Builders of robots and machine axes need a compact AC servo motor that drives a ballscrew or gearbox directly, holds a position at standstill and reverses hard all day. It is bolted by its front flange in an open machine, among coolant splash and swarf. A separate drive in a cabinet feeds and controls it. Fitters pull plain screened cable through the machine, cut it to length and connect it at the motor; both cables leave towards the shaft end. No holding brake is wanted.

The drive expects a resolver (7 V excitation), a 10 kΩ NTC temperature sensor, and a memory holding the motor's data on an 8 V supply.

The maker is a medium-sized motor works with machining, press, winding and assembly shops. Its regular suppliers cover castings, forgings, profiles, sheet metal, plastics, rubber, sintered parts, fasteners, circuit boards, heat treatment and coating.

| Item | Target or limit |
|---|---|
| Volume; works cost | 10,000 a year; €200 |
| Lasting torque | 2.7 N m at standstill, 1.4 N m at 3,000 rpm |
| Peak torque; top speed | 11.3 N m; 7,500 rpm |
| Drive output | 400 V between phases from a 600 V link; crests of 7.5 A lasting, 34 A briefly |
| Input at 3,000 rpm, 1.4 N m | 520 W at most |
| Shaft load | 500 N sideways at mid-length, 100 N axially |
| Bearing life at that load, 3,000 rpm | 10,000 h |
| Mounting | 82 mm square flange, pilot 50 j6 × 2.5, four M6 on a 95 mm circle |
| Shaft end | Plain, 14 k6 × 30, M5 centre thread |
| Room | 270 mm behind the mounting face, 78 mm above the axis, no wider than the flange |
| Mass | 5 kg at most |
| Environment | IP65, 0 to 40 °C, insulation class F |
| Cables | 12.5 and 8.5 mm, screens earthed all round, 150 N pull |

The designer's answer:

**Getting 2.7 N m into an 82 mm square**

The flange fixes the width, so I start with the magnetic circuit. Inside an 82 mm square I can fit a 72 mm stator and still have a wall round it. With a 41.5 mm bore and an 80 mm stack, a 40 mm rotor has to work at 2.7 / (2 × π/4 × 0.04² × 0.08) = 13 kPa of shear at its surface. That is reasonable for a closed motor without a fan. A fan would need its own supply and would blow swarf about, so I want to do without one.

Ferrite magnets would be cheaper. They give perhaps 0.35 T in the gap where neodymium gives 0.9 T, so the stack would grow to about 206 mm. The rest of the motor takes 163 mm behind the flange, which makes 369 mm against 270 mm. Neodymium it is, in arcs 3 mm thick.

The number of poles follows from the iron behind the slots, which is 5.5 mm deep. With six poles, half a magnet's arc of 8.6 mm sends 8.6 × 0.9 / 5.5 = 1.4 T through it. Four poles with the same cover would need 2.1 T, which saturates the steel. I use six poles, 18 slots and nine coils, each spanning three slots, which is exactly one pole. The coils lie in one layer, so no slot holds two phases.

The drive sets the turns. At 33 turns a coil, a phase has 99, and the torque constant is 1.5 × 99 × 2 × 0.9 T × 0.08 m × 0.0205 m = 0.44 N m per ampere of crest. Standstill torque then takes 6.1 A of the 7.5 A, and peak torque takes 26 A of the 34 A, which leaves something for saturation. At 7,500 rpm the motor's own voltage reaches a crest of about 400 V between phases, against the drive's 566 V. About 27 turns would use up the lasting current, so 33 sits well between the limits.

The magnets stand in four rings, each turned 5° from the last. Together they cover one slot pitch of 20° and cancel the main cogging. At top speed each 7.7 g magnet pulls outwards with 0.0077 × 0.0185 × 785² = 88 N. A glass bandage 0.25 mm thick carries a ring of six at about 17 MPa. It leaves 0.5 mm of running gap.

**A body that stays straight and lets heat out**

A single die-cast can would save a joint. But a core drafted by 1° over 138 mm leaves 2.4 mm to bore away on the radius at one end, just where a casting is porous. I choose an extruded 6063 body between two die-cast A380 end pieces. The profile brings the holes for the tie screws, the groove for the stator's key, and corner reliefs that leave 7.6 mm from the axis of each M6 mounting screw to the body. Its 72 mm bore and both 75 mm registers are cut in one chucking, which keeps the two bearings in line.

The body is heated to 150 °C and shrunk on the stack with 0.09 mm of interference. Aluminium grows more than steel: 11 × 10⁻⁶ × 72 × 80 K takes 0.06 mm of that back at full load. At the small end of the stack's tolerance almost nothing is left, so a 2 mm spring pin keys the stack. It would see 11.3 / 0.036 = 314 N.

Four M4 × 150 screws clamp the three pieces at 2 kN each. Friction on the joint then holds 8,000 × 0.15 × 0.039 = 47 N m, four times the peak torque. They enter the flange by only 5 mm, because I tap its 8 mm plate blind. That is why they are not tightened harder.

**Shaft, bearings and the resolver's place**

The side load acts 32 mm in front of the front bearing's middle, and the bearings are 164 mm apart. The front one carries 500 × 196 / 164 = 598 N and the rear one 98 N. A 6203 in the flange locates the shaft between shoulders and circlips. A 6201 floats at the rear, since the body outgrows the shaft by about 0.15 mm when hot. A wave washer behind it preloads both with 102 to 147 N, more than the axial load of 100 N. With pull and preload together, the 6203's equivalent load is about 770 N and its life about 10,200 h at 3,000 rpm.

The shaft is turned from C45 and ground on its seats. The highest bending stress is at the end of the 15 mm seal track: 500 N × 23.7 mm gives 36 MPa. The circlip's groove, 16.2 mm across, is the sharper notch: 500 N × 26 mm gives 31 MPa there, or 93 MPa with a notch factor of 3. C45 bears about 250 MPa of reversed bending, so the shaft holds. The rotor sleeve is shrunk on without a key. At the loosest fit, 0.0145 mm, it presses with about 50 MPa and holds 0.12 × 50 × π × 20 × 79 × 10 N mm, or about 300 N m.

The resolver sits behind the rear bearing, keyed to the shaft. Its stator turns in a pilot bore for zeroing, and a stamped spring ring with three toes holds it. The memory board stands on four posts behind it, so a motor and its stored offset stay together.

**Connecting cut cable on site**

Round panel connectors would be small, but each cable would need a matching plug and its tools. Fitters who cut cable on site are better served by a terminal box. It can't grow from an extruded body, so it stands on a pedestal cast with the rear housing. The pedestal is 80 mm long and largely sets that housing's length of 89 mm.

The power side is a moulded PBT base with three M4 screws at a 10.5 mm pitch, between barriers. The lugs bear on headed brass inserts, never on plastic. A partition 21 mm high fences off the signal board. The earth lug goes directly on a bare spot face of the casting. Three 2.1 mm phase leads and the sensor's leads rise through one window in the floor, and the feedback link's ten wires through another. Rubber grommets line both.

The entry plate squeezes a rubber seal on each cable by 1.2 mm, and behind it a contact ring bears on the folded-back braid. Each seal is moulded with a closed skin, so the box is tight before cables are fitted. The feedback plug is larger than its opening once wired. Its contacts therefore pass one by one and are pushed into the plug inside, and the lid slides down the cables last. That is fiddly, but it keeps the openings small.

**Making and assembling 10,000 a year**

Milling the end pieces and the box from solid would need no dies, but five such pieces in each motor would take too much metal and machine time for a €200 motor. This volume pays for casting dies, a profile die and a progressive die for the 160 sheets of each stack. The castings carry 0.5 mm of stock where they are machined and draft elsewhere. Slides form the terminal pocket and the lid's cable ways. Liners, wedges and coils go into the stack, the heads are taped, and resin sets it all. The bearing and its circlip go into the flange, the finished rotor follows, and the shaft circlip and lip seal go in from the front. A fixture guides the stator over the rotor, because the magnets pull sideways. The rear housing closes the body, then come resolver, boards, terminals, cover and lid. The resolver can be reached later by taking off the rear cover and the memory board.

**Check against the brief**

- Mounting, pilot and shaft end: the sizes are met, with an 82 mm square, a pilot of 50 × 2.5, four 6.6 mm holes on 95 mm, and a 14 × 30 shaft end with M5. Two fits are missed: the pilot is drawn js6, ±0.008 mm, where j6 is +0.011/-0.005, and the shaft end 0 to +0.012, where k6 starts at +0.001. Both tolerances must be corrected.
- Room: met, at 243 of 270 mm behind the face, 70 of 78 mm above the axis and 82 mm wide, like the flange.
- Mass: met by estimate, at 4.4 of 5 kg.
- Peak torque: 26 A before saturation; to be tested within 34 A.
- Speed: the voltage allows 7,500 rpm; balance and bandage to be tested.
- Lasting torque and class F: to be tested. At standstill the copper gives about 1.5 × 6.1² × 0.9 Ω × 1.4 = 70 W hot. The skin alone, 0.074 m² at 10 W/m²K, would rise by 95 K, to 135 °C in 40 °C air, so the machine must draw heat through the flange. To keep the skin at 100 °C, 70 - 0.74 × 60 = 26 W has to go that way. The buyer is still to be asked whether the machine can take it; if not, the motor needs a longer stack. The NBR seals, good for about 100 °C, depend on this too. Even at 100 °C the skin burns whoever touches it, so the motor carries a hot-surface sign beside its rating plate, and its instructions, still to be written, must call for a guard on the machine that still lets the heat out.
- Input: 440 W goes out at the shaft, which leaves 80 W for losses; to be tested.
- Side load and bearing life: the shaft carries the load by calculation. The 6203's fatigue life would be about 12,000 h with a wave washer of 70 to 115 N, but is only about 10,200 h with the stronger one that the axial load calls for. That is too close to 10,000 h to count as met until the washer's force has been measured; the life of the bearings' grease in a hot motor is to be tested.
- Axial load: carried both ways. With a preload of 70 to 115 N, a push of 100 N could shift the shaft back by the circlips' slack, 0.1 mm at each, and the bearing's own play. The resolver's rotor, already set back by 0.15 mm, could then pass the 0.25 mm that it is allowed. So the wave washer has a free height of 3.12 mm. At 100 N per millimetre it presses with (3.12 - 2.1) × 100 = 102 N where its room is longest, and with (3.12 - 1.65) × 100 = 147 N where it is shortest. That leaves little for the washer's own scatter, so it is bought to limits of 100 and 150 N at these heights, and its force is to be measured. At 150 N the 6203's equivalent load grows from 730 to about 770 N, and its life falls to 12,000 × (730 / 770)³ = 10,200 h; the effect on the signal is to be tested.
- IP65: to be tested. The lip runs at 5.9 m/s with no oil behind it, so it is of FKM. Both FKM and NBR stay elastic at 0 °C.
- Cables: the 12.5 and 8.5 mm cables pass openings of 13.5 and 9.5 mm and leave towards the shaft end; screens are contacted all round. Pull is estimated at 250 and 180 N, to be tested against 150 N.
- Drive signals: resolver and NTC are provided. The memory board has only its sockets so far: the memory chip and the regulator for its 8 V supply aren't in the model yet and must be added. There is no brake, as asked.
- Cost: not costed; material, bought parts and labour have to be added up against the €200 before release. The extruded body, castings close to shape, stamped sheets and the keyless rotor serve it.

design.py (build123d, millimetres) builds the pieces and their assembly, and ends with product, the parts list, where each made piece names the folder of its shop programs. Its other words: bodies: what moves as one, the first standing still; joins: how the copies of a body hold; joints: a tree, each at 0 in the pose drawn; flexible: thin and springy; cables: drawn only; order: each copy with the way it comes from, and how far; show: about six seconds of the product at work; stands: false if it is held, hung or bolted down; mounted: what a wall, door or bench holds; part_of: the larger machine; in_place: wound, tied or threaded where it sits; yearly: how many are made in a year; spec: the ratings, loads, sizes and flows of such a product; drives: what moves each axis; tolerances: datums, sizes and fits that matter, by piece. Part 1 of 3:

FILE: design.py
"""Permanent-magnet AC servo motor: 82 mm flange, 2.7 N m, six poles, resolver, terminal box, no brake."""
import math
from functools import cache

from build123d import *


# A station is a distance behind the flange face. Pieces on the axis have z to the rear and y up.
# A section is a list of (radius, z), with a third number where the corner is rounded.

# ---- Shop allowances
STOCK = 0.5  # on the faces of a casting that are machined
NOSE = 0.4  # left in turned inside corners
LEAD = 0.5  # lead-in chamfers
SLIP = 0.03  # play of a spigot or a pilot bore, on the diameter
PRESS = 0.04  # interference of the rotor's shrink fits, on the diameter
SHRINK = 0.09  # interference of the stator in its housing, of which 0.06 goes at full load
BEARING_PRESS, FLOAT = 0.01, 0.02  # k5 bearing seats; play of the floating bearing
UPRIGHT = (Align.CENTER, Align.CENTER, Align.MIN)
PITCH = {3: 0.5, 4: 0.7, 5: 0.8}
CLEARANCE = {3: 3.4, 4: 4.5}
M3_HOLE = 3.2  # close clearance, in the boards and the clamp
PIN_D, PIN_L, PIN_WALL, PIN_SET, PIN_HOLE = 2, 10, 0.4, 5.5, 2.3  # spring pins ISO 8752: how deep they are driven, and the hole that they enter with play

# ---- Flange: pilot 50 j6, four holes for M6 on a 95 circle
FLANGE_W, FLANGE_T, FLANGE_CORNER, FLANGE_DRAFT = 82, 8, 7, 1
PILOT_D, PILOT_H = 50, 2.5
RECESS_D, RECESS_Z = 40, 1.5
BOLT_CIRCLE, BOLT_HOLE, BOLT_CORE, BOLT_SINK = 95, 6.6, 6, 7.8
AXIS_H = FLANGE_W / 2
HUB_D, HUB_END, HUB_THROAT, HUB_RELIEF = 48, 27, 26, 36
MOAT_W, MOAT_FLOOR = 2.4, 5  # cored round the seal's seat
FLANGE_WEB, FLANGE_RIBS, RIB_T = 4, 6, 2.5

# ---- Stator housing
BODY_W, BODY_L, BODY_EDGE = 81.5, 138, 1.5
FLAT_W = 52  # each side, between the corner reliefs
RELIEF_R = 7.5
BORE_D, RAW_BORE_D, UNDERCUT = 72, 70.6, 2
TIE_X, TIE_Y = 36.5, 22
TIE_BORE = 4.8  # extruded, with room for the profile's twist
TIE_L, TIE_THREAD, TIE_WIRE, CAP_HEAD, CAP_H, CAP_KEY, CAP_SOCKET = 150, 15, 3.55, 7, 4, 3, 2.2  # M4, with the head of ISO 4762
TIE_POINT = 0.5
REGISTER_D, SPIGOT_L, SPIGOT_BORE = 75, 5, 69
CORD, CORD_GROOVE_W, CORD_GROOVE_DEPTH = 1.5, 2, 1.15  # O-rings, ISO 3601 static grooves
BODY_RING, COVER_RING = 72, 66  # O-ring bores
DOWEL_SPOT = (21, -37)  # a pin at each end clocks flange and rear housing to the body within 0.2 degrees
REAR_AT = FLANGE_T + BODY_L

# ---- Rear housing
REAR_L, REAR_PLATE, REAR_PARTING, REAR_DRAFT = 89, 7, 4, 0.55
BARREL_D, BAND_W, BAND_EDGE, BARREL_BLEND = 77.4, 34, 1.5, 10
PEDESTAL_W, PEDESTAL_L, PEDESTAL_H, PEDESTAL_STEP = 53.4, 80, 43.5, 38.2
MOUTH_D, CORE_DRAFT = 69, 1
FRONT_CORE, REAR_CORE = (20.5, 36.3, 4.6, 4.5), (21.5, 34, 4.4, 5.5)  # x, y, diameter and depth of the pockets under the pedestal's corners
FLUTE_X, FLUTE_W, FLUTE_DEPTH = 19, 6, 7.5  # two cored flutes in the underside keep the wall even
REAR_HUB_D, REAR_THROAT, WALL_T, BEARING_WALL = 40, 26, 4.4, 3.5
PRY_X, PRY_W, PRY_DEPTH = 37, 8, 1.5  # a notch under each lug of the cover takes a screwdriver
COVER_AT = REAR_AT + REAR_L

# ---- Rear cover
COVER_H, COVER_RIM, COVER_D, COVER_DOME, COVER_CROWN = 8, 2.5, 74.6, 67, 48
COVER_LUGS = (79.4, 32)
COVER_SCREW_X, COVER_SCREW_Y = 36, 11.5
COVER_RIB_X, COVER_RIB_T, COVER_RIB_H = 38.5, 3, 5  # on each lug, between its screws
COVER_WALL = 2.5

# ---- Terminal box; z is up from the pedestal's top, y runs to the rear from its middle
BOX_AT = REAR_AT + REAR_PARTING + PEDESTAL_L / 2
LID_W, LID_L, LID_RIM, LID_CORNER, LID_PARTING = 55, 83, 9, 3, 3
HOOD_W, HOOD_H, HOOD_BACK, HOOD_SIDE, HOOD_EDGE, NECK_W = 51, 26, 37, 28.5, 2.5, 37
LID_SCREW_X, LID_SCREW_Y = 22.5, 36.5
MOUTH_Y, MOUTH_T = -49, 6  # the lid's front flange
ENTRY_W, ENTRY_H, ENTRY_T, ENTRY_CORNER, ENTRY_EDGE, OPENING_EDGE = 52, 26.5, 5.5, 3, 0.8, 0.5
CABLE_Z, ENTRY_SCREW_X, ENTRY_SCREW_L = 14, 22.5, 12
POWER_X, POWER_D, FEEDBACK_X, FEEDBACK_D = -8, 13.5, 9.5, 9.5
GLAND_WALL, GLAND_DEPTH, COLLAR_H = 2, 10, 1.5
SCREEN_CORD = 2.5  # a ring spring on the bare floor of each seat bears all round on the cable's folded-back braid
ENTRY_PIN, ENTRY_PIN_SET, ENTRY_PIN_HOLE = (14, 22.5), 7, 3  # x and z of a pin that lets the entry plate seat one way only
LID_CORES, LID_CORE_DEPTH = [(-17.5, 4.5, 5), (2, 4.5, 5), (9.5, 3.8, 4), (17, 4.5, 5), (2, 21.7, 4)], 8.5  # x, z and diameter of pockets behind the entry plate
# Squeezed by 1.2 in its shut seat, each seal presses a waist of 0.5 into a cable of 12.5 or 8.5, and anchors it against about 250 or 180 N
CABLE_SEAL_L, CABLE_SEAL_LIP, CABLE_SEAL_SKIN = 7.2, 0.75, 0.8
OPENING_W, OPENING_L, OPENING_CORNER, LID_WALL = 44, 72, 6.4, 2.5
GASKET_W, GASKET_LAP, GASKET_T, REBATE_DEPTH, REBATE_PLAY = 2.5, 0.2, 2, 1.6, 0.4
FLOOR_R = 36  # the pedestal's floor, about the motor's axis
WINDOW_Y, WINDOW_W, WINDOW_L = 29, 22, 10  # the stator's leads rise through the front one, the feedback through the rear one, lugs and plugs on
GROMMET_WALL, GROMMET_LIP, GROMMET_FOOT, GROMMET_SQUEEZE, SENSOR_HOLE = 1.4, 1, 33.6, 0.3, 5  # the thermistor's leads have a hole of their own
BOSS_D, BOSS_Z, BOSS_X = 6.4, -2.5, 16.5
BASE_SCREWS = [(-BOSS_X, -27), (BOSS_X, -27), (-BOSS_X, 12)]
BOARD_SCREWS = [(-BOSS_X, 27), (BOSS_X, 27), (BOSS_X, 14)]
EARTH_SPOT, EARTH_BOSS_D, EARTH_FACE_D = (16.8, 2), 8.6, 9  # spot-faced and left bare

# ---- Power terminals: three M4 screws between barriers, each for the ring lugs of one motor lead and one core of the drive's cable
TERMINAL_X, TERMINAL_Y, TERMINAL_Z, TERMINAL_PITCH = -4.5, 1, 3.1, 10.5
INSERT_D, INSERT_KNURL, INSERT_L, INSERT_HOLE, INSERT_BOSS = 5, 5.4, 6, 7.3, 8.4
INSERT_HEAD, INSERT_PROUD = 7.5, 0.8  # the lugs bear on the insert's brass head, never on plastic
BASE_T, BASE_END, BASE_DRAFT = 1.6, 32, 0.75
FOOT_PLAY = 0.2  # the last terminal lies outside the base's three screws: its hollow foot, this clear of the pedestal's floor, bears the screwdriver's push
BARRIER_T, BARRIER_FRONT, BARRIER_BACK, BARRIER_TOP, PARTITION_TOP = 2, -14, 6.5, 11.5, 20  # the partition fences off the signal side

# ---- Shaft: end 14 k6 x 30 to DIN 748, centre hole DIN 332 DS M5
END_D, END_L, END_CHAMFER = 14, 30, 1
CENTRE_THREAD, CENTRE_MOUTH, CENTRE_BORE, CENTRE_STEP, CENTRE_TAP, CENTRE_DRILL = 5, 8.1, 5.3, 4, 12.5, 17
SEAL = (15, 28, 7)  # DIN 3760: shaft, bore, width
FRONT_BEARING = (17, 40, 12, 24.4)  # 6203: bore, outside, width, inner ring's outside
REAR_BEARING = (12, 32, 10, 18.4)  # 6201
FRONT_BEARING_AT, REAR_BEARING_AT = 11, 176
BEARING_EDGE = 0.6  # of both inner rings, ISO 15: it clears the shaft's corners
COLLAR_D, SEAT_D, TAIL_D, TAIL_MOUTH = 23, 20, 17, 5.3
KEY_W, KEY_L, KEY_SINK, KEY_RISE, KEY_GRIP = 3, 10, 1.8, 1.4, 0.02  # DIN 6885 A in a P9 keyway, under the resolver's rotor
SHAFT_CLIP = dict(t=1, groove=16.2, slot=1.1, edge=1.2, lug=3.8, b=2.3, hole=1.7, wide=3.4, gap=3.3)  # DIN 471 17 x 1
BORE_CLIP = dict(t=1.75, groove=42.5, slot=1.85, lug=5.8, b=3.9, hole=2.5, gap=7)  # DIN 472 40 x 1.75
WAVE_OD, WAVE_ID, WAVE_T, WAVE_H = 31.6, 25, 0.5, 1.6  # free height 3.12; it preloads both bearings with 102 to 147 N, more than the axial load

# ---- Stator: 18 slots, nine coils of 33 turns over three slots each, in star
STACK_AT, SHEETS, SHEET_T = 44, 160, 0.5
STACK_L = SHEETS * SHEET_T
STATOR_BORE, SLOTS, TOOTH_W = 41.5, 18, 3.8
SLOT_MOUTH, SLOT_TOP, SLOT_FLOOR, SLOT_CORNER = 2, 21.75, 30.5, 1.5
INDEX_NOTCH, STATOR_KEY_L = 2, 16  # lines the sheets up in the stacking jig, then takes the pin that keys the stack to its housing
LINER_T, LINER_CUFF = 0.25, 3
WEDGE_T, WEDGE_LAP, WEDGE_BEND = 0.35, 4, 0.4  # a channel that caps the coil inside the liner's legs
COILS, COIL_SPAN, FIRST_COIL = 9, 60, 50
HEAD_FROM, HEAD_H, HEAD_T, HEAD_OUTER, HEAD_INNER, HEAD_EDGE = 7, 14, 4.1, 31.8, 23.9, 1.6
PHASE_TAPE, PHASE_TAPE_LAP, HEAD_TAPE = 0.2, 2, 0.3  # round each coil's head and over the liners' cuffs; round all the heads
THERMISTOR = (3, 8, 1.6)

# ---- Rotor: six poles in four rings, each a quarter of a slot pitch on from the last
SLEEVE_D, MAGNET_T, MAGNET_W, POLES, RINGS = 34, 3, 16.6, 6, 4
BANDAGE_T, END_PLATE_T, END_PLATE_LIP = 0.25, 4, 1
ROTOR_D = SLEEVE_D + 2 * MAGNET_T
RING_PITCH = STACK_L / RINGS
MAGNET_L = RING_PITCH - 0.1  # the end plate seats on the sleeve, never on the magnets
SKEW = 360 / SLOTS / RINGS

# ---- Resolver, size 15, and the memory board behind it
RESOLVER_D, RESOLVER_L, RESOLVER_BORE, RESOLVER_ROTOR, RESOLVER_GAP = 36.8, 16, 10, 20, 0.3
RESOLVER_AT = REAR_BEARING_AT + REAR_BEARING[2] + WAVE_H + WALL_T
RESOLVER_SET = 0.15  # its rotor is set back by this: the bearings' seating and the housing's warmth bring it forward
RESOLVER_SHOULDER = RESOLVER_AT + RESOLVER_SET
RESOLVER_WASHER = (4.3, 12, 1.6)  # DIN 7349
SHAFT_END = RESOLVER_SHOULDER + RESOLVER_L - 0.5
RESOLVER_PIN_D = RESOLVER_BORE - 0.02
SEAT_RING_D, CLAMP_R = 43, 22
CLAMP_D, CLAMP_BORE, CLAMP_T, TOE_R, TOE_W = 51, 38, 0.8, 16.5, 4
CLAMP_DRAW = 0.5  # the resolver stands this proud of the bosses and springs the clamp's toes: 140 N, and 100 N at the tolerances' end
BOARD_T, MEMORY_D, MEMORY_HOLE, MEMORY_AT, POST_R = 1.6, 66, 16, 215, 29.5

# ---- Signal connectors: Amphenol Minitek, two rows at 2 mm, shrouded and keyed, for 125 C
WAY_PITCH, WAY_PIN, WAY_HOLE, PIN_TAIL, PIN_GRIP = 2, 0.5, 0.8, 2.8, 0.04
SOCKET_W, SOCKET_H, SOCKET_FLOOR, PLUG_W, PLUG_TOP = 6.3, 6.4, 1.8, 4.5, 9.3
FEEDBACK_PLUG_X, SENSOR_PLUG_X, FRONT_ROW, BACK_ROW = -3.5, 8.5, 13, 20.4  # on the terminal board
MEMORY_LINK_ROW, RESOLVER_ROW = 14.5, -15
TERMINAL_BOARD = dict(w=41, front=9, back=32, left=-11.4, step=17)
LABEL = (64, 36, 0.1)
HOT_SIGN, HOT_SIGN_AT = 25, 128  # a triangle's side, and its station behind the rating plate

TIE_SPOTS = [(i * TIE_X, j * TIE_Y) for i, j in ((1, 1), (-1, 1), (-1, -1), (1, -1))]
COVER_SPOTS = [(i * COVER_SCREW_X, j * COVER_SCREW_Y) for i, j in ((1, 1), (-1, 1), (-1, -1), (1, -1))]
LID_SPOTS = [(i * LID_SCREW_X, j * LID_SCREW_Y) for i, j in ((1, 1), (-1, 1), (-1, -1), (1, -1))]
ENTRY_SPOTS = [(-ENTRY_SCREW_X, CABLE_Z), (ENTRY_SCREW_X, CABLE_Z)]
OPENINGS = [(POWER_X, POWER_D), (FEEDBACK_X, FEEDBACK_D)]
# Tapped depths: each passes its screw's tip by 1.5 pitches or more
TIE_TAP, LID_TAP, COVER_TAP, BOARD_TAP, EARTH_TAP, TAIL_TAP = 6.1, 7.8, 6.3, 5.3, 8.2, 10


def polar(r, angle):
    return r * math.cos(math.radians(angle)), r * math.sin(math.radians(angle))


def lean(height, angle):
    return height * math.tan(math.radians(angle))


BOLT_SPOTS = [polar(BOLT_CIRCLE / 2, 45 + 90 * k) for k in range(4)]
POST_SPOTS = [polar(POST_R, 45 + 90 * k) for k in range(4)]
CLAMP_ANGLES = [90 + 120 * k for k in range(3)]
CLAMP_SPOTS = [polar(CLAMP_R, a) for a in CLAMP_ANGLES]
TERMINAL_SPOTS = [(TERMINAL_X + k * TERMINAL_PITCH, TERMINAL_Y) for k in (-1, 0, 1)]


def turned(points, angle):
    c, s = polar(1, angle)
    return [(c * x - s * y, s * x + c * y, *radius) for x, y, *radius in points]


def outline(points, plane=Plane.XY):
    """A closed sketch through (u, v) or (u, v, corner radius)."""
    with BuildSketch(plane) as sketch:
        corners = [p[:2] for p in points]
        turn = sum(a[0] * b[1] - b[0] * a[1] for a, b in zip(corners, corners[1:] + corners[:1]))
        Polygon(*(corners if turn > 0 else corners[::-1]), align=None)
        for u, v, radius in (p for p in points if len(p) == 3):
            fillet(sketch.vertices().sort_by_distance((u, v, 0))[0], radius)
    return sketch.sketch


def section(points):
    return outline(points, Plane.XZ)


def ring(bore, outside, z0, z1, edge=0):
    """The section of a plain ring, with its four edges chamfered."""
    a, b = bore / 2, outside / 2
    if not edge:
        return section([(a, z0), (b, z0), (b, z1), (a, z1)])
    return section([(a + edge, z0), (b - edge, z0), (b, z0 + edge), (b, z1 - edge), (b - edge, z1), (a + edge, z1), (a, z1 - edge), (a, z0 + edge)])


def drafted(sketch, height, angle):
    """A level sketch raised, or lowered, with draft on its sides."""
    base = Plane(origin=(0, 0, sketch.vertices()[0].Z), z_dir=(0, 0, math.copysign(1, height)))
    with BuildPart() as block:
        extrude(sketch, amount=abs(height), dir=base.z_dir)
        draft(block.faces().filter_by(Axis.Z, reverse=True), base, angle)
    return block.part


def mirrored(half):
    """A whole outline from its half on +x."""
    return half + [(-p[0], *p[1:]) for p in reversed(half)]


def drill_depth(d, tap_depth):
    return tap_depth + 1.5 * PITCH[d] + 0.05


def tapped(d, depth, flat=False):
    """A blind tapped hole down from z = 0."""
    core, floor = (d - PITCH[d]) / 2, drill_depth(d, depth)
    with BuildPart() as hole:
        revolve(section([(0, 0), (d / 2, 0), (d / 2, -depth), (core, -depth), (core, -floor), (0, -floor - (0 if flat else lean(core, 20)))]), Axis.Z)
    return hole.part


def drilled(d, depth):
    """A blind hole down from z = 0, with the drill's point."""
    with BuildPart() as hole:
        revolve(section([(0, 0), (d / 2, 0), (d / 2, -depth), (0, -depth - lean(d / 2, 20))]), Axis.Z)
    return hole.part


def spigot_cut(bore, face, way, reach):
    """The turned line of a spigot that stands on z = face: from its end out over the joint face."""
    r, end = (bore - SLIP) / 2, face + way * SPIGOT_L
    return [(r - 4, end), (r - LEAD, end), (r, end - way * LEAD), (r, face, NOSE), (reach, face)]


def cord_groove(bore, face, way):
    """Floor diameter and both flanks of the O-ring groove in a spigot."""
    middle = face + way * SPIGOT_L / 2
    return bore - 2 * CORD_GROOVE_DEPTH, middle - CORD_GROOVE_W / 2, middle + CORD_GROOVE_W / 2


def outside_of(line, way):
    """What the lathe takes off outside a turned line, toward the end that points out of the chuck."""
    top = line[0][1] + way
    return section(line + [(line[-1][0], top), (line[0][0], top)])


def inside_of(line, way):
    """What the lathe takes out of a bore whose line starts at its mouth."""
    top = line[0][1] + way
    return section(line + [(0, line[-1][1]), (0, top), (line[0][0], top)])


# ================================================================ Flange
HUB_SHOULDER = FRONT_BEARING_AT - 0.5
SEAL_FLOOR = RECESS_Z + SEAL[2]
FLANGE_REACH = FLANGE_W * 0.7
FLANGE_FRONT = [(RECESS_D / 2 - 2, -PILOT_H), (PILOT_D / 2 - LEAD, -PILOT_H), (PILOT_D / 2, LEAD - PILOT_H), (PILOT_D / 2, 0, NOSE), (FLANGE_REACH, 0)]
FLANGE_RECESS = [(RECESS_D / 2 + LEAD, -PILOT_H), (RECESS_D / 2, LEAD - PILOT_H), (RECESS_D / 2, RECESS_Z, NOSE), (SEAL[1] / 2 + 0.3, RECESS_Z),
                 (SEAL[1] / 2, RECESS_Z + 0.8), (SEAL[1] / 2, SEAL_FLOOR, NOSE), (HUB_THROAT / 2 - 1, SEAL_FLOOR)]
FLANGE_BACK = spigot_cut(REGISTER_D, FLANGE_T, 1, FLANGE_REACH)
FLANGE_SEAT = [(HUB_D / 2 + 1, HUB_END), (FRONT_BEARING[1] / 2 + LEAD, HUB_END), (FRONT_BEARING[1] / 2, HUB_END - LEAD), (FRONT_BEARING[1] / 2, FRONT_BEARING_AT, NOSE),
               (HUB_RELIEF / 2, FRONT_BEARING_AT), (HUB_RELIEF / 2 - 1, HUB_SHOULDER), (HUB_THROAT / 2, HUB_SHOULDER), (HUB_THROAT / 2, SEAL_FLOOR - 1)]
BORE_CLIP_AT = FRONT_BEARING_AT + FRONT_BEARING[2]
BORE_CLIP_GROOVE = (BORE_CLIP["groove"], BORE_CLIP_AT, BORE_CLIP_AT + BORE_CLIP["slot"])


@cache
def flange_casting():
    pilot, recess, seal, throat, seat = PILOT_D / 2 + STOCK, RECESS_D / 2 - STOCK, SEAL[1] / 2 - STOCK, HUB_THROAT / 2 - STOCK, FRONT_BEARING[1] / 2 - STOCK
    front, back, end, hub_end = -PILOT_H - STOCK, FLANGE_T + STOCK, FLANGE_T + SPIGOT_L + STOCK, HUB_END + STOCK
    hub, spigot, inside, moat = HUB_D / 2, REGISTER_D / 2 + STOCK, SPIGOT_BORE / 2, HUB_RELIEF / 2
    with BuildPart() as casting:
        with BuildSketch(Plane.XY.offset(-STOCK)):
            RectangleRounded(FLANGE_W, FLANGE_W, FLANGE_CORNER)
        extrude(amount=back + STOCK, taper=FLANGE_DRAFT)
        revolve(ring(0, 2 * spigot - 2, -1, back + 1), Axis.Z, mode=Mode.SUBTRACT)
        # pilot, seal seat, bearing hub and spigot, with a cored pocket between the last two
        revolve(section([
            (spigot + 1.5, -STOCK), (pilot + 0.15, -STOCK, 0.8), (pilot, front), (recess, front), (recess - 0.25, RECESS_Z - STOCK, 0.8), (seal, RECESS_Z - STOCK),
            (seal - 0.45, SEAL_FLOOR - STOCK), (throat - 0.2, SEAL_FLOOR - STOCK), (throat, FRONT_BEARING_AT),
            (moat - MOAT_W, FRONT_BEARING_AT), (moat - MOAT_W + 0.4, MOAT_FLOOR, 0.7), (moat - 0.4, MOAT_FLOOR, 0.7), (moat, FRONT_BEARING_AT + STOCK),
            (seat - 0.7, FRONT_BEARING_AT + STOCK, 0.6), (seat, hub_end),
            (hub, hub_end), (hub + lean(hub_end - FLANGE_WEB, 2), FLANGE_WEB, 1.5), (inside - lean(end - FLANGE_WEB, 3), FLANGE_WEB, 1.5), (inside, end),
            (spigot, end), (spigot + 0.3, back, 0.8), (spigot + 1.5, back)]), Axis.Z)
        with BuildSketch(Plane.XY.offset(FLANGE_WEB - 1)):
            with PolarLocations((hub + inside + 1) / 2, FLANGE_RIBS):
                Rectangle(inside - hub + 1, RIB_T + 0.8)
        extrude(amount=end - FLANGE_WEB - 1, taper=3)
        fillet(casting.edges(Select.NEW).filter_by(lambda e: e.center().Z < end - 2.1), 0.6)
        with BuildSketch(Plane.XY.offset(back)):
            with Locations(*BOLT_SPOTS):
                Circle(BOLT_CORE / 2)
        extrude(amount=-back - 1, taper=3, mode=Mode.SUBTRACT)
    return casting.part


def make_flange():
    with BuildPart() as flange:
        add(flange_casting())
        revolve(outside_of(FLANGE_FRONT, -1), Axis.Z, mode=Mode.SUBTRACT)
        revolve(inside_of(FLANGE_RECESS, -1), Axis.Z, mode=Mode.SUBTRACT)
        revolve(outside_of(FLANGE_BACK, 1), Axis.Z, mode=Mode.SUBTRACT)
        revolve(inside_of(FLANGE_SEAT, 1), Axis.Z, mode=Mode.SUBTRACT)
        floor, z0, z1 = cord_groove(REGISTER_D, FLANGE_T, 1)
        revolve(ring(floor, REGISTER_D + 1, z0, z1), Axis.Z, mode=Mode.SUBTRACT)
        revolve(ring(0, *BORE_CLIP_GROOVE), Axis.Z, mode=Mode.SUBTRACT)
        with Locations(*[(x, y, FLANGE_T) for x, y in BOLT_SPOTS]):
            CounterSinkHole(BOLT_HOLE / 2, BOLT_SINK / 2, counter_sink_angle=90)
        with Locations((*DOWEL_SPOT, FLANGE_T)):
            add(drilled(PIN_D, PIN_SET), mode=Mode.SUBTRACT)
        with Locations(*[(x, y, FLANGE_T) for x, y in TIE_SPOTS]):
            add(tapped(4, TIE_TAP, flat=True), mode=Mode.SUBTRACT)
    return flange.part


# ================================================================ Stator housing
def body_points():
    """The square with four corner reliefs, which leave room for the mounting screws and their key."""
    w, f = BODY_W / 2, FLAT_W / 2
    quarter = [(w, f, BODY_EDGE), (f, f, RELIEF_R), (f, w, BODY_EDGE)]
    return [point for k in range(4) for point in turned(quarter, 90 * k)]


STACK_SHOULDER = STACK_AT - FLANGE_T
HOUSING_FRONT = [(REGISTER_D / 2 + LEAD, 0), (REGISTER_D / 2, 1.2), (REGISTER_D / 2, SPIGOT_L + 1), (RAW_BORE_D / 2 - 0.5, SPIGOT_L + 1)]
HOUSING_BACK = [(REGISTER_D / 2 + LEAD, BODY_L), (REGISTER_D / 2, BODY_L - 1.2), (REGISTER_D / 2, BODY_L - SPIGOT_L - 1, NOSE), (BORE_D / 2 + LEAD, BODY_L - SPIGOT_L - 1),
                (BORE_D / 2, BODY_L - SPIGOT_L - 2), (BORE_D / 2, STACK_SHOULDER + 0.5), (RAW_BORE_D / 2 - 0.5, STACK_SHOULDER + 0.5)]
HOUSING_UNDERCUT = (BORE_D + 0.5, STACK_SHOULDER, STACK_SHOULDER + UNDERCUT)
SLOT_LEAN = 180 / SLOTS
STATOR_D = BORE_D + SHRINK
KEY_ANGLE = FIRST_COIL + SLOT_LEAN


def raw_bore():
    """The profile's bore, with the groove for the stator's key, which outlasts the boring."""
    with BuildSketch() as bore:
        Circle(RAW_BORE_D / 2)
        with Locations(polar(STATOR_D / 2 - INDEX_NOTCH, KEY_ANGLE)):
            SlotCenterToCenter(2 * INDEX_NOTCH, INDEX_NOTCH, rotation=KEY_ANGLE)
    return bore.sketch


def make_stator_housing():
    with BuildPart() as housing:
        extrude(outline(body_points()), amount=BODY_L)
        extrude(raw_bore(), amount=BODY_L, mode=Mode.SUBTRACT)
        with Locations(Pos(*DOWEL_SPOT) * Rot(180, 0, 0), Pos(*DOWEL_SPOT, BODY_L)):
            add(drilled(PIN_HOLE, PIN_SET), mode=Mode.SUBTRACT)
        with Locations(*TIE_SPOTS):
            Hole(TIE_BORE / 2)
        revolve(inside_of(HOUSING_FRONT, -1), Axis.Z, mode=Mode.SUBTRACT)
        revolve(inside_of(HOUSING_BACK, 1), Axis.Z, mode=Mode.SUBTRACT)
        revolve(ring(0, *HOUSING_UNDERCUT), Axis.Z, mode=Mode.SUBTRACT)
    return housing.part


# ================================================================ Rear housing; z = 0 on its joint with the body
REAR_HUB_Z = REAR_BEARING_AT - REAR_AT - 1
WAVE_FLOOR = REAR_BEARING_AT - REAR_AT + REAR_BEARING[2] + WAVE_H
RESOLVER_Z = RESOLVER_AT - REAR_AT
CLAMP_Z = RESOLVER_Z + RESOLVER_L - CLAMP_DRAW
POST_Z = MEMORY_AT - REAR_AT
REAR_REACH = 52
BOX_SEAT = Plane(origin=(0, PEDESTAL_H, BOX_AT - REAR_AT), x_dir=(-1, 0, 0), z_dir=(0, 1, 0))
REAR_FRONT = spigot_cut(REGISTER_D, 0, -1, REAR_REACH)
REAR_SEAT = [(REAR_HUB_D / 2 + 1, REAR_HUB_Z), (REAR_BEARING[1] / 2 + LEAD, REAR_HUB_Z), ((REAR_BEARING[1] + FLOAT) / 2, REAR_HUB_Z + LEAD),
             ((REAR_BEARING[1] + FLOAT) / 2, WAVE_FLOOR, NOSE), (REAR_THROAT / 2, WAVE_FLOOR), (REAR_THROAT / 2, RESOLVER_Z + 1)]
REAR_MOUTH = [(REAR_REACH, REAR_L), (MOUTH_D / 2 + LEAD, REAR_L), (MOUTH_D / 2, REAR_L - 1.2), (MOUTH_D / 2, REAR_L - SPIGOT_L - 1, NOSE), (MOUTH_D / 2 - 1.5, REAR_L - SPIGOT_L - 1)]
RESOLVER_SEAT = [(CLAMP_R + BOSS_D / 2 + 0.6, CLAMP_Z), (RESOLVER_D / 2 + LEAD, CLAMP_Z), ((RESOLVER_D + SLIP) / 2, CLAMP_Z - LEAD),
                 ((RESOLVER_D + SLIP) / 2, RESOLVER_Z, NOSE), (REAR_THROAT / 2 - 1, RESOLVER_Z)]


def opening_points(grow=0):
    """The box's opening: its corners are cut back round the lid screws."""
    w, l, c = OPENING_W / 2 + grow, OPENING_L / 2 + grow, OPENING_CORNER + grow * (2 - math.sqrt(2))
    r = 3.5 + grow
    return mirrored([(w - c, -l, r), (w, c - l, r), (w, l - c, r), (w - c, l, r)])


def corner_cores(x, y, d, deep, face, way):
    with BuildSketch(Plane.XY.offset(face)) as mouths:
        with Locations((-x, y), (x, y)):
            Circle(d / 2)
    return [drafted(mouth, way * (deep + STOCK), 5) for mouth in mouths.sketch.faces()]


@cache
def lead_room():
    """The cored room in front of the bearing wall, with the hub's bore, and the pockets under the pedestal's corners."""
    mouth, hub_end, hub, seat = -SPIGOT_L - STOCK, REAR_HUB_Z - STOCK, REAR_HUB_D / 2, REAR_BEARING[1] / 2 - STOCK
    r, floor, throat = SPIGOT_BORE / 2, RESOLVER_Z - BEARING_WALL, REAR_THROAT / 2 - STOCK
    with BuildPart() as room:
        revolve(section([(0, mouth), (r, mouth), (r - lean(floor - mouth, CORE_DRAFT), floor, 1.2), (hub + 0.7, floor, 1.5), (hub, hub_end), (seat, hub_end),
                         (seat - 0.6, WAVE_FLOOR - STOCK, 0.8), (throat, WAVE_FLOOR - STOCK), (throat - 0.35, RESOLVER_Z + STOCK), (0, RESOLVER_Z + STOCK)]), Axis.Z)
        add(corner_cores(*FRONT_CORE, -STOCK, 1))
    return room.part


@cache
def resolver_room():
    """The cored room behind the bearing wall, round the resolver's seat, the clamp's bosses and the board's posts."""
    mouth, top, r, seat, rim = REAR_L + STOCK, CLAMP_Z + STOCK, MOUTH_D / 2 - 0.3, RESOLVER_D / 2 - STOCK, SEAT_RING_D / 2
    with BuildPart() as room:
        revolve(section([(0, mouth), (r, mouth), (r - lean(mouth - RESOLVER_Z, CORE_DRAFT), RESOLVER_Z, 1.2), (rim + 0.7, RESOLVER_Z, 1.5), (rim, top), (seat, top),
                         (seat - 0.7, RESOLVER_Z + STOCK, 0.8), (0, RESOLVER_Z + STOCK)]), Axis.Z)
        with BuildSketch(Plane.XY.offset(RESOLVER_Z - 1)):
            with Locations(*CLAMP_SPOTS):
                Circle(BOSS_D / 2 + lean(top - RESOLVER_Z + 1, 2))
        extrude(amount=top - RESOLVER_Z + 1, taper=2, mode=Mode.SUBTRACT)
        fillet(room.edges(Select.NEW).filter_by(lambda e: e.center().Z < top - 1), 0.6)
        with BuildSketch(Plane.XY.offset(RESOLVER_Z - 1)):
            with PolarLocations(POST_R + 3, 4, 45):
                SlotCenterToCenter(6, BOSS_D + 2 * lean(POST_Z - RESOLVER_Z + 1, 1.5))
        extrude(amount=POST_Z - RESOLVER_Z + 1, taper=1.5, mode=Mode.SUBTRACT)
        fillet(room.edges(Select.NEW).filter_by(lambda e: e.center().Z < POST_Z - 1), 0.6)
        add(corner_cores(*REAR_CORE, mouth, -1))
    return room.part


def window():
    with BuildPart() as core:
        with BuildSketch(Plane.XY.offset(-5)):
            RectangleRounded(WINDOW_W, WINDOW_L, 2)
        extrude(amount=-10, taper=3)
    return core.part


@cache
def terminal_room():
    """The pocket that the slide forms in the pedestal, drawn in the box's coordinates and moved to the housing's, with its bosses and the two windows for the leads."""
    deep = 18
    with BuildPart() as room:
        add(drafted(outline(opening_points(), Plane.XY.offset(STOCK)), -deep, 2.5))
        with Locations((0, 0, -PEDESTAL_H)):
            Cylinder(FLOOR_R, 2 * OPENING_L, rotation=(90, 0, 0), mode=Mode.SUBTRACT)
        for (x, y), d, top in [*[(spot, BOSS_D, BOSS_Z) for spot in BASE_SCREWS + BOARD_SCREWS], (EARTH_SPOT, EARTH_BOSS_D, BOSS_Z + STOCK)]:
            with BuildSketch(Plane.XY.offset(-deep)):
                with Locations((x + math.copysign(4, x), y)):  # tied to the side wall
                    SlotCenterToCenter(8, d + 2 * lean(deep + top, 3))
            extrude(amount=deep + top, taper=3, mode=Mode.SUBTRACT)
        floor = max(room.faces().filter_by(GeomType.CYLINDER), key=lambda f: f.area)
        fillet(floor.edges(), 0.6)
        with Locations((0, -WINDOW_Y), (0, WINDOW_Y)):
            add(window())
    return room.part.moved(Location(BOX_SEAT))


@cache
def rear_body():
    end, top, spigot = REAR_L + STOCK, PEDESTAL_H + STOCK, REGISTER_D / 2 + STOCK
    with BuildPart() as casting:
        with BuildSketch(Plane.XY.offset(REAR_PARTING), mode=Mode.PRIVATE) as barrel:
            Circle(BARREL_D / 2)
            Rectangle(BODY_W, BAND_W)
            Rectangle(FLAT_W, BODY_W / 2, align=(Align.CENTER, Align.MAX))
            Rectangle(PEDESTAL_W, top + 2, align=(Align.CENTER, Align.MIN))
            corners = [v for v in barrel.vertices() if v.Y < top]
            blends = [v for v in corners if BAND_W / 2 + 1 < abs(v.Y) < BARREL_D / 2]
            for v in corners:
                fillet(barrel.vertices().sort_by_distance(v.center())[0], BARREL_BLEND if v in blends else BAND_EDGE)
            with Locations((-FLUTE_X, -BODY_W / 2), (FLUTE_X, -BODY_W / 2)):
                SlotOverall(2 * FLUTE_DEPTH, FLUTE_W, rotation=90, mode=Mode.SUBTRACT)
        add(drafted(barrel.sketch, end - REAR_PARTING, REAR_DRAFT))
        # the pedestal's top, and the step down behind it
        back = REAR_PARTING + PEDESTAL_L
        extrude(outline([(top, 0), (top, back), (PEDESTAL_STEP + 0.2, back, 0.8), (PEDESTAL_STEP + 0.05, end + 1), (top + 5, end + 1), (top + 5, 0)], Plane.YZ),
                amount=BODY_W, both=True, mode=Mode.SUBTRACT)
        with BuildSketch(Plane.XY.offset(end)):
            with Locations((-PRY_X - 5, 0), (PRY_X + 5, 0)):
                RectangleRounded(10, PRY_W, 1.5)
        extrude(amount=-PRY_DEPTH - STOCK, taper=7, mode=Mode.SUBTRACT)
        # the front plate carries on the body's section, drafted both ways from the parting
        plate = outline(body_points(), Plane.XY.offset(REAR_PARTING))
        add(drafted(plate, REAR_PLATE - REAR_PARTING, REAR_DRAFT))
        add(drafted(plate, -REAR_PARTING - STOCK, 1))
        revolve(section([(0, 0), (spigot + 1.2, 0), (spigot + 1.2, -STOCK), (spigot + 0.3, -STOCK, 0.6), (spigot, -SPIGOT_L - STOCK), (0, -SPIGOT_L - STOCK)]), Axis.Z)
    return casting.part


def make_rear_housing():
    with BuildPart() as housing:
        add(rear_body())
        add([lead_room(), resolver_room(), terminal_room()], mode=Mode.SUBTRACT)
        revolve(outside_of(REAR_FRONT, -1), Axis.Z, mode=Mode.SUBTRACT)
        revolve(inside_of(REAR_SEAT, -1), Axis.Z, mode=Mode.SUBTRACT)
        revolve(inside_of(REAR_MOUTH, 1), Axis.Z, mode=Mode.SUBTRACT)
        revolve(inside_of(RESOLVER_SEAT, 1), Axis.Z, mode=Mode.SUBTRACT)
        floor, z0, z1 = cord_groove(REGISTER_D, 0, -1)
        revolve(ring(floor, REGISTER_D + 1, z0, z1), Axis.Z, mode=Mode.SUBTRACT)
        with BuildSketch(BOX_SEAT):
            Rectangle(LID_W + 5, LID_L + 5)
        extrude(amount=2, mode=Mode.SUBTRACT)
        with Locations(*[(x, y, REAR_PLATE) for x, y in TIE_SPOTS]):
            Hole(CLEARANCE[4] / 2, REAR_PLATE + 1)
        with Locations(Pos(*DOWEL_SPOT) * Rot(180, 0, 0)):
            add(drilled(PIN_D, PIN_SET), mode=Mode.SUBTRACT)
        with Locations(*[(x, y, REAR_L) for x, y in COVER_SPOTS]):
            add(tapped(3, COVER_TAP), mode=Mode.SUBTRACT)
        with Locations(*[(x, y, CLAMP_Z) for x, y in CLAMP_SPOTS], *[(x, y, POST_Z) for x, y in POST_SPOTS]):
            add(tapped(3, BOARD_TAP), mode=Mode.SUBTRACT)
        with Locations(BOX_SEAT):
            with Locations(*LID_SPOTS):
                add(tapped(3, LID_TAP), mode=Mode.SUBTRACT)
            with Locations(*[(x, y, BOSS_Z) for x, y in BASE_SCREWS + BOARD_SCREWS]):
                add(tapped(3, BOARD_TAP), mode=Mode.SUBTRACT)
            with Locations((*EARTH_SPOT, BOSS_Z)):
                Cylinder(EARTH_FACE_D / 2, -BOSS_Z, align=UPRIGHT, mode=Mode.SUBTRACT)
                add(tapped(4, EARTH_TAP), mode=Mode.SUBTRACT)
    return housing.part


# ================================================================ Rear cover; z = 0 on its seat
COVER_FRONT = spigot_cut(MOUTH_D, 0, -1, COVER_LUGS[0] / 2 + 5)


@cache
def cover_room():
    r, mouth, roof = MOUTH_D / 2 - 3.2, -SPIGOT_L - STOCK, COVER_H - COVER_WALL
    with BuildPart() as room:
        revolve(section([(0, mouth), (r, mouth), (r - 0.6, roof - 2, 1.5), (COVER_CROWN / 2 - 0.4, roof, 8), (0, roof)]), Axis.Z)
    return room.part


@cache
def cover_body():
    dome, spigot = COVER_DOME / 2, MOUTH_D / 2 + STOCK
    with BuildPart() as casting:
        with BuildSketch(Plane.XY.offset(-STOCK)) as rim:
            Circle(COVER_D / 2)
            Rectangle(*COVER_LUGS)
            fillet(rim.vertices(), 2.5)
        extrude(amount=COVER_RIM + STOCK, taper=3)
        revolve(section([(0, -SPIGOT_L - STOCK), (spigot, -SPIGOT_L - STOCK), (spigot + 0.3, -STOCK, 0.8), (spigot + 1.5, -STOCK), (dome + 1.5, COVER_RIM), (dome + 0.3, COVER_RIM, 0.8),
                         (dome, COVER_H - 2.5, 2), (COVER_CROWN / 2, COVER_H, 10), (0, COVER_H)]), Axis.Z)
        with BuildSketch(Plane.XY.offset(COVER_RIM - 1)):
            SlotOverall(2 * COVER_RIB_X, COVER_RIB_T + 0.4)
        extrude(amount=COVER_RIB_H - COVER_RIM + 1, taper=4)
        with BuildSketch(Plane.XY.offset(COVER_RIM)):
            with Locations(*COVER_SPOTS):
                Circle(CLEARANCE[3] / 2 + 0.3)
        extrude(amount=-COVER_RIM - STOCK, taper=4, mode=Mode.SUBTRACT)
    return casting.part


def make_rear_cover():
    with BuildPart() as cover:
        add(cover_body())
        add(cover_room(), mode=Mode.SUBTRACT)
        revolve(outside_of(COVER_FRONT, -1), Axis.Z, mode=Mode.SUBTRACT)
        floor, z0, z1 = cord_groove(MOUTH_D, 0, -1)
        revolve(ring(floor, MOUTH_D + 1, z0, z1), Axis.Z, mode=Mode.SUBTRACT)
    return cover.part


# ================================================================ Box lid, entry plate and their seals
LID_FACE = Plane.XZ.offset(-MOUTH_Y)  # x across, y up, z toward the shaft
TUNNEL_L = -MOUTH_Y - OPENING_L / 2 + 3
SEAT_LEAD = 0.3


@cache
def lid_room():
    """The hood's inside, narrowed at the neck."""
    w, l, c, neck = OPENING_W / 2 + 0.5, OPENING_L / 2, OPENING_CORNER, NECK_W / 2 - LID_WALL
    back = HOOD_BACK - LID_WALL
    with BuildPart() as room:
        extrude(outline(mirrored([(neck, -l, 1.5), (neck, 4 - l, 3), (w, c + 1.5 - l, 2), (w, back - c, 2), (w - c, back, 2)]), Plane.XY.offset(-STOCK)),
                amount=HOOD_H - LID_WALL + STOCK, taper=2)
        fillet(room.edges().group_by(Axis.Z)[-1], 0.6)
    return room.part


@cache
def cable_ways():
    """What the slide forms: a seat for each cable seal and the tunnel behind it, both with stock, and pockets in the thick places."""
    step, floor = MOUTH_Y + GLAND_DEPTH - STOCK, MOUTH_Y + LID_CORE_DEPTH
    with BuildPart() as ways:
        for x, d in OPENINGS:
            seat, bore = d / 2 + GLAND_WALL - STOCK / 2, d / 2 - STOCK / 2
            revolve(outline([(x, MOUTH_Y - 1), (x + seat, MOUTH_Y - 1), (x + seat - lean(GLAND_DEPTH, 3), step, 0.6), (x + bore, step),
                             (x + bore - lean(TUNNEL_L - GLAND_DEPTH, 3), MOUTH_Y + TUNNEL_L), (x, MOUTH_Y + TUNNEL_L)], Plane.XY.offset(CABLE_Z)), Axis((x, 0, CABLE_Z), (0, 1, 0)))
        for x, z, d in LID_CORES:
            revolve(outline([(x, MOUTH_Y - 1), (x + d / 2, MOUTH_Y - 1), (x + d / 2 - lean(LID_CORE_DEPTH + 1, 3), floor, 0.8), (x, floor)], Plane.XY.offset(z)),
                    Axis((x, 0, z), (0, 1, 0)))
    return ways.part


@cache
def lid_body():
    hood, neck, front = HOOD_W / 2, NECK_W / 2, MOUTH_Y + MOUTH_T
    with BuildPart() as casting:
        # the rim, drafted both ways from the parting
        with BuildSketch(Plane.XY.offset(LID_PARTING), mode=Mode.PRIVATE) as rim:
            RectangleRounded(LID_W, LID_L, LID_CORNER)
            with Locations((0, front + 1)):
                Rectangle(ENTRY_W - 2 * ENTRY_CORNER, 6)
            fillet(rim.vertices().filter_by(lambda v: abs(abs(v.X) - ENTRY_W / 2 + ENTRY_CORNER) < 0.01), 0.7)
        add(drafted(rim.sketch, LID_RIM - LID_PARTING, 2))
        fillet(casting.edges().group_by(Axis.Z)[-1], 0.4)
        add(drafted(rim.sketch, -LID_PARTING - STOCK, 2))
        # the hood, cut back at its corners for the screws
        chamfer_in = HOOD_BACK - HOOD_SIDE
        with BuildPart() as top:
            extrude(outline(mirrored([(neck, front - 4, 3.2), (neck, -HOOD_SIDE - 5, 3), (hood, -HOOD_SIDE, 3.5), (hood, HOOD_SIDE, 3.5), (hood - chamfer_in, HOOD_BACK, 3.5)]),
                            Plane.XY.offset(LID_RIM - 1)), amount=HOOD_H - LID_RIM + 1, taper=1.5)
            fillet(top.edges().group_by(Axis.Z)[-1], HOOD_EDGE)
        fillet(casting.edges(Select.NEW).filter_by_position(Axis.Z, LID_RIM - 0.01, LID_RIM + 0.01), 0.6)
        # the flange that the entry plate seats on
        with BuildPart() as mouth:
            with BuildSketch(Plane.XZ.offset(STOCK - MOUTH_Y)):
                add(outline(mirrored([(ENTRY_W / 2 - 0.2, -STOCK, ENTRY_CORNER), (ENTRY_W / 2, LID_PARTING), (ENTRY_W / 2 - 0.45, ENTRY_H, ENTRY_CORNER)])))
            extrude(amount=-MOUTH_T - STOCK - 1)
            extrude(outline([(front + 0.1, -1), (front + 0.35, LID_PARTING), (front - 0.1, ENTRY_H + 1), (front + 3, ENTRY_H + 1), (front + 3, -1)], Plane.YZ),
                    amount=LID_W, both=True, mode=Mode.SUBTRACT)
    return casting.part


def make_box_lid():
    with BuildPart() as lid:
        add(lid_body())
        add([lid_room(), cable_ways()], mode=Mode.SUBTRACT)
        split(bisect_by=Plane.XY)
        split(bisect_by=LID_FACE, keep=Keep.BOTTOM)
        extrude(outline(opening_points(GASKET_W + REBATE_PLAY)), amount=REBATE_DEPTH, mode=Mode.SUBTRACT)
        with Locations(*[(x, y, LID_RIM) for x, y in LID_SPOTS]):
            Hole(CLEARANCE[3] / 2, LID_RIM + 1)
        with Locations(LID_FACE):
            with Locations(*ENTRY_SPOTS):
                Hole(4 / 2, MOUTH_T + 1)
            with Locations(ENTRY_PIN):
                add(drilled(PIN_D, ENTRY_PIN_SET), mode=Mode.SUBTRACT)
            for x, d in OPENINGS:
                with Locations((x, CABLE_Z)):
                    CounterSinkHole(d / 2 + GLAND_WALL, d / 2 + GLAND_WALL + SEAT_LEAD, GLAND_DEPTH, 90)
                    Hole(d / 2, TUNNEL_L)
    return lid.part


def make_entry_plate():
    """z = 0 on the lid's flange, y = 0 on the cables' axes."""
    with BuildPart() as plate:
        with BuildSketch(Plane.XY.offset(ENTRY_T / 2)) as face:
            with Locations((0, ENTRY_H / 2 - CABLE_Z + 0.2)):
                RectangleRounded(ENTRY_W, ENTRY_H - 0.4, ENTRY_CORNER)
        extrude(face.sketch, amount=ENTRY_T / 2, taper=3)
        extrude(face.sketch, amount=-ENTRY_T / 2, taper=3)
        fillet(plate.edges().group_by(Axis.Z)[-1] + plate.edges().group_by(Axis.Z)[0], ENTRY_EDGE)
        for x, d in OPENINGS:
            # a collar squeezes each cable seal; the opening is narrowest at the front
            with BuildSketch():
                with Locations((x, 0)):
                    Circle(d / 2 + GLAND_WALL - 0.1)
            extrude(amount=-COLLAR_H, taper=5)
            with BuildSketch(Plane.XY.offset(ENTRY_T)):
                with Locations((x, 0)):
                    Circle(d / 2)
            extrude(amount=-ENTRY_T - COLLAR_H, taper=-3.5, mode=Mode.SUBTRACT)
        fillet(plate.faces().sort_by(Axis.Z)[-1].inner_wires().edges(), OPENING_EDGE)
        with BuildSketch(Plane.XY.offset(ENTRY_T)):
            with Locations(*[(x, 0) for x, _ in ENTRY_SPOTS]):
                Circle(CLEARANCE[4] / 2 + 0.25)
        extrude(amount=-ENTRY_T, taper=3, mode=Mode.SUBTRACT)
        with BuildSketch():
            with Locations((ENTRY_PIN[0], ENTRY_PIN[1] - CABLE_Z)):
                Circle(ENTRY_PIN_HOLE / 2)
        extrude(amount=PIN_L - ENTRY_PIN_SET + 0.5, taper=5, mode=Mode.SUBTRACT)
    return plate.part


def cable_seal(d):
    """A rubber ring with a skin across it, which is pierced when the cable is fitted"""
    outer, inner = d / 2 + GLAND_WALL, d / 2 - CABLE_SEAL_LIP
    with BuildPart() as seal:
        revolve(section([(0, 0), (outer - 0.1, 0), (outer, CABLE_SEAL_L), (inner, CABLE_SEAL_L), (inner - 0.1, CABLE_SEAL_SKIN, 0.5), (0, CABLE_SEAL_SKIN)]), Axis.Z)
    return seal.part


def make_power_cable_seal():
    return cable_seal(POWER_D)


def make_feedback_cable_seal():
    return cable_seal(FEEDBACK_D)


def make_lid_gasket():
    with BuildPart() as gasket:
        extrude(outline(opening_points(GASKET_W)), amount=GASKET_T)
        extrude(outline(opening_points(-GASKET_LAP)), amount=GASKET_T, mode=Mode.SUBTRACT)
    return gasket.part


GROMMET_HOLE = (WINDOW_W - 2 * GROMMET_WALL, WINDOW_L - 2 * GROMMET_WALL)
LEAD_HOLE = GROMMET_HOLE[0] - GROMMET_WALL - SENSOR_HOLE
LEAD_HOLE_X, SENSOR_HOLE_X = (LEAD_HOLE - GROMMET_HOLE[0]) / 2, (GROMMET_HOLE[0] - SENSOR_HOLE) / 2


def make_lead_grommet():
    """Lines a window: its shoulder lies on the curved floor, and the terminal base or board holds it down"""
    with BuildPart() as grommet:
        with BuildSketch(Plane.XY.offset(BOSS_Z + GROMMET_SQUEEZE)):
            RectangleRounded(WINDOW_W + 2 * GROMMET_LIP, WINDOW_L + 2 * GROMMET_LIP, 2 + GROMMET_LIP)
        extrude(amount=-10, taper=0.5)
        with Locations((0, 0, -PEDESTAL_H)):
            Cylinder(FLOOR_R, WINDOW_W, rotation=(90, 0, 0), mode=Mode.SUBTRACT)
        add(window())
        with Locations((0, 0, -PEDESTAL_H)):
            Cylinder(GROMMET_FOOT, WINDOW_W, rotation=(90, 0, 0), mode=Mode.SUBTRACT)
        with BuildSketch():
            for x, wide in ((LEAD_HOLE_X, LEAD_HOLE), (SENSOR_HOLE_X, SENSOR_HOLE)):
                with Locations((x, 0)):
                    RectangleRounded(wide, GROMMET_HOLE[1], 1)
        extrude(amount=-15, mode=Mode.SUBTRACT)
    return grommet.part


# ================================================================ Shaft and rotor
SHAFT_CLIP_GROOVE = (SHAFT_CLIP["groove"], FRONT_BEARING_AT - SHAFT_CLIP["slot"], FRONT_BEARING_AT)
TRACK_END = SHAFT_CLIP_GROOVE[1] - SHAFT_CLIP["edge"]
ROTOR_FROM, ROTOR_TO = STACK_AT - END_PLATE_T, STACK_AT + STACK_L + END_PLATE_T
KEY_SEAT = Plane(origin=(0, RESOLVER_BORE / 2 - KEY_SINK, RESOLVER_SHOULDER + RESOLVER_L / 2), x_dir=(0, 0, 1), z_dir=(0, 1, 0))
FRONT_SEAT_D, REAR_SEAT_D, ROTOR_SEAT_D = FRONT_BEARING[0] + BEARING_PRESS, REAR_BEARING[0] + BEARING_PRESS, SEAT_D + PRESS

def shaft_front(stock=0):
    """From the output end to the collar; stock stays on the ground seats."""
    end, track, seat, collar = END_D / 2 + stock, SEAL[0] / 2 + stock, FRONT_SEAT_D / 2 + stock, COLLAR_D / 2
    return [(END_D / 2 - END_CHAMFER, -END_L), (end, END_CHAMFER + stock - END_L), (end, 0), (track, 1), (track, TRACK_END, NOSE), (FRONT_SEAT_D / 2 - 0.3, TRACK_END),
            (seat, TRACK_END + 0.3 + stock), (seat, BORE_CLIP_AT, NOSE), (collar - LEAD, BORE_CLIP_AT), (collar, BORE_CLIP_AT + LEAD), (collar, ROTOR_FROM)]


def shaft_back(stock=0):
    """From the resolver's end to the collar."""
    pin, bearing, tail, seat = RESOLVER_PIN_D / 2 + stock, REAR_SEAT_D / 2 + stock, TAIL_D / 2, ROTOR_SEAT_D / 2 + stock
    relief, seat_end = REAR_BEARING[0] / 2 - 0.15, REAR_BEARING_AT + REAR_BEARING[2]
    return [(pin - LEAD, SHAFT_END), (pin, SHAFT_END - LEAD), (pin, RESOLVER_SHOULDER, NOSE), (relief, RESOLVER_SHOULDER), (relief, seat_end + 1), (bearing, seat_end),
            (bearing, REAR_BEARING_AT, NOSE), (tail - LEAD, REAR_BEARING_AT), (tail, REAR_BEARING_AT - LEAD), (tail, ROTOR_TO + 3), (seat, ROTOR_TO),
            (seat, ROTOR_FROM, NOSE), (COLLAR_D / 2, ROTOR_FROM)]


def make_shaft():
    core, cone = (CENTRE_THREAD - PITCH[CENTRE_THREAD]) / 2, (CENTRE_MOUTH - CENTRE_BORE) / 2 / math.tan(math.radians(30))
    with BuildPart() as shaft:
        revolve(section([(0, -END_L), *shaft_front(), *reversed(shaft_back()[:-1]), (0, SHAFT_END)]), Axis.Z)
        floor, z0, z1 = SHAFT_CLIP_GROOVE
        revolve(ring(floor, COLLAR_D, z0, z1), Axis.Z, mode=Mode.SUBTRACT)
        centre = [(0, 0), (CENTRE_MOUTH / 2, 0), (CENTRE_BORE / 2, cone), (CENTRE_BORE / 2, CENTRE_STEP), (CENTRE_THREAD / 2, CENTRE_STEP + 0.05), (CENTRE_THREAD / 2, CENTRE_TAP),
                  (core, CENTRE_TAP), (core, CENTRE_DRILL), (0, CENTRE_DRILL + lean(core, 20))]
        revolve(section([(r, depth - END_L) for r, depth in centre]), Axis.Z, mode=Mode.SUBTRACT)
        with Locations((0, 0, SHAFT_END)):
            add(tapped(4, TAIL_TAP), mode=Mode.SUBTRACT)
        revolve(section([(0, SHAFT_END), (TAIL_MOUTH / 2, SHAFT_END), (0, SHAFT_END - TAIL_MOUTH / 2 / math.tan(math.radians(30)))]), Axis.Z, mode=Mode.SUBTRACT)
        with BuildSketch(KEY_SEAT):
            SlotOverall(KEY_L, KEY_W - KEY_GRIP)
        extrude(amount=KEY_W, mode=Mode.SUBTRACT)
    return shaft.part


def make_rotor_sleeve():
    with BuildPart() as sleeve:
        revolve(ring(SEAT_D, SLEEVE_D, 0, STACK_L, LEAD), Axis.Z)
    return sleeve.part


END_PLATE_RIM = [(ROTOR_D / 2 - 0.3, 0), (ROTOR_D / 2, 0.3), (ROTOR_D / 2, END_PLATE_T - END_PLATE_LIP - 0.25), (ROTOR_D / 2 + BANDAGE_T, END_PLATE_T - END_PLATE_LIP),
                 (ROTOR_D / 2 + BANDAGE_T, END_PLATE_T)]


def make_rotor_end_plate():
    """z = 0 lies against the sleeve; the lip keeps the bandage's edge."""
    bore = SEAT_D / 2
    with BuildPart() as plate:
        revolve(section([(bore, LEAD), (bore + LEAD, 0), *END_PLATE_RIM, (bore + LEAD, END_PLATE_T), (bore, END_PLATE_T - LEAD)]), Axis.Z)
    return plate.part


def make_magnet():
    with BuildPart() as magnet:
        with BuildSketch():
            Circle(ROTOR_D / 2)
            Circle(SLEEVE_D / 2 + 0.02, mode=Mode.SUBTRACT)
            Rectangle(ROTOR_D, MAGNET_W, align=(Align.MIN, Align.CENTER), mode=Mode.INTERSECT)
        extrude(amount=MAGNET_L)
    return magnet.part


def make_bandage():
    lap = END_PLATE_T - END_PLATE_LIP - 0.25
    with BuildPart() as bandage:
        revolve(ring(ROTOR_D + 0.02, ROTOR_D + 2 * BANDAGE_T, -lap, STACK_L + lap), Axis.Z)
    return bandage.part


# ================================================================ Stator; slot 0 lies on +x
def slot_half(x, inset=0):
    """Half a slot's width at x, between teeth with parallel sides."""
    return lean(x, SLOT_LEAN) - (TOOTH_W / 2 + inset) / math.cos(math.radians(SLOT_LEAN))


def both_sides(half):
    """A whole outline from its half on +y."""
    return [(p[0], -p[1], *p[2:]) for p in half] + half[::-1]


def slot_points():
    half = [(STATOR_BORE / 2 - 1, SLOT_MOUTH / 2), (SLOT_TOP, SLOT_MOUTH / 2), (SLOT_TOP, slot_half(SLOT_TOP)), (SLOT_FLOOR, slot_half(SLOT_FLOOR), SLOT_CORNER)]
    return both_sides(half)


def slot_inside(inset, start):
    floor = SLOT_FLOOR - inset
    return both_sides([(start, slot_half(start, inset)), (floor, slot_half(floor, inset), SLOT_CORNER - inset)])


def wedge_inside(inset, end):
    top, side = SLOT_TOP + inset, LINER_T + inset
    return both_sides([(top, slot_half(top, side), WEDGE_BEND + WEDGE_T - inset), (end, slot_half(end, side))])


def coil_side(grow=0):
    """A coil's section in its slot, between the wedge and the liner's floor."""
    top, floor, side = SLOT_TOP + WEDGE_T - grow, SLOT_FLOOR - LINER_T + grow, LINER_T + WEDGE_T - grow
    return both_sides([(top, slot_half(top, side), WEDGE_BEND + grow), (floor, slot_half(floor, side), SLOT_CORNER - LINER_T + grow)])


NOTCH_SPOT = polar(STATOR_D / 2, SLOT_LEAN)
LINER_TIP = SLOT_TOP + 0.05


def make_lamination():
    with BuildPart() as sheet:
        with BuildSketch():
            Circle(STATOR_D / 2)
            Circle(STATOR_BORE / 2, mode=Mode.SUBTRACT)
            with PolarLocations(0, SLOTS):
                add(outline(slot_points()), mode=Mode.SUBTRACT)
            with Locations(NOTCH_SPOT):
                Circle(INDEX_NOTCH / 2, mode=Mode.SUBTRACT)
        extrude(amount=SHEET_T)
    return sheet.part


def make_slot_liner():
    """Of DMD, class F: polyester film between two resin-filled polyester fleeces, good for 155 C."""
    with BuildPart() as liner:
        with BuildSketch(Plane.XY.offset(-LINER_CUFF)):
            add(outline(slot_inside(0, LINER_TIP)))
            add(outline(slot_inside(LINER_T, SLOT_TOP - 1)), mode=Mode.SUBTRACT)
        extrude(amount=STACK_L + 2 * LINER_CUFF)
    return liner.part


def make_slot_wedge():
    """Of DMD like the liner, whose legs it laps by over 3 mm."""
    with BuildPart() as wedge:
        with BuildSketch(Plane.XY.offset(-LINER_CUFF)):
            add(outline(wedge_inside(0, SLOT_TOP + WEDGE_LAP)))
            add(outline(wedge_inside(WEDGE_T, SLOT_FLOOR)), mode=Mode.SUBTRACT)
        extrude(amount=STACK_L + 2 * LINER_CUFF)
    return wedge.part
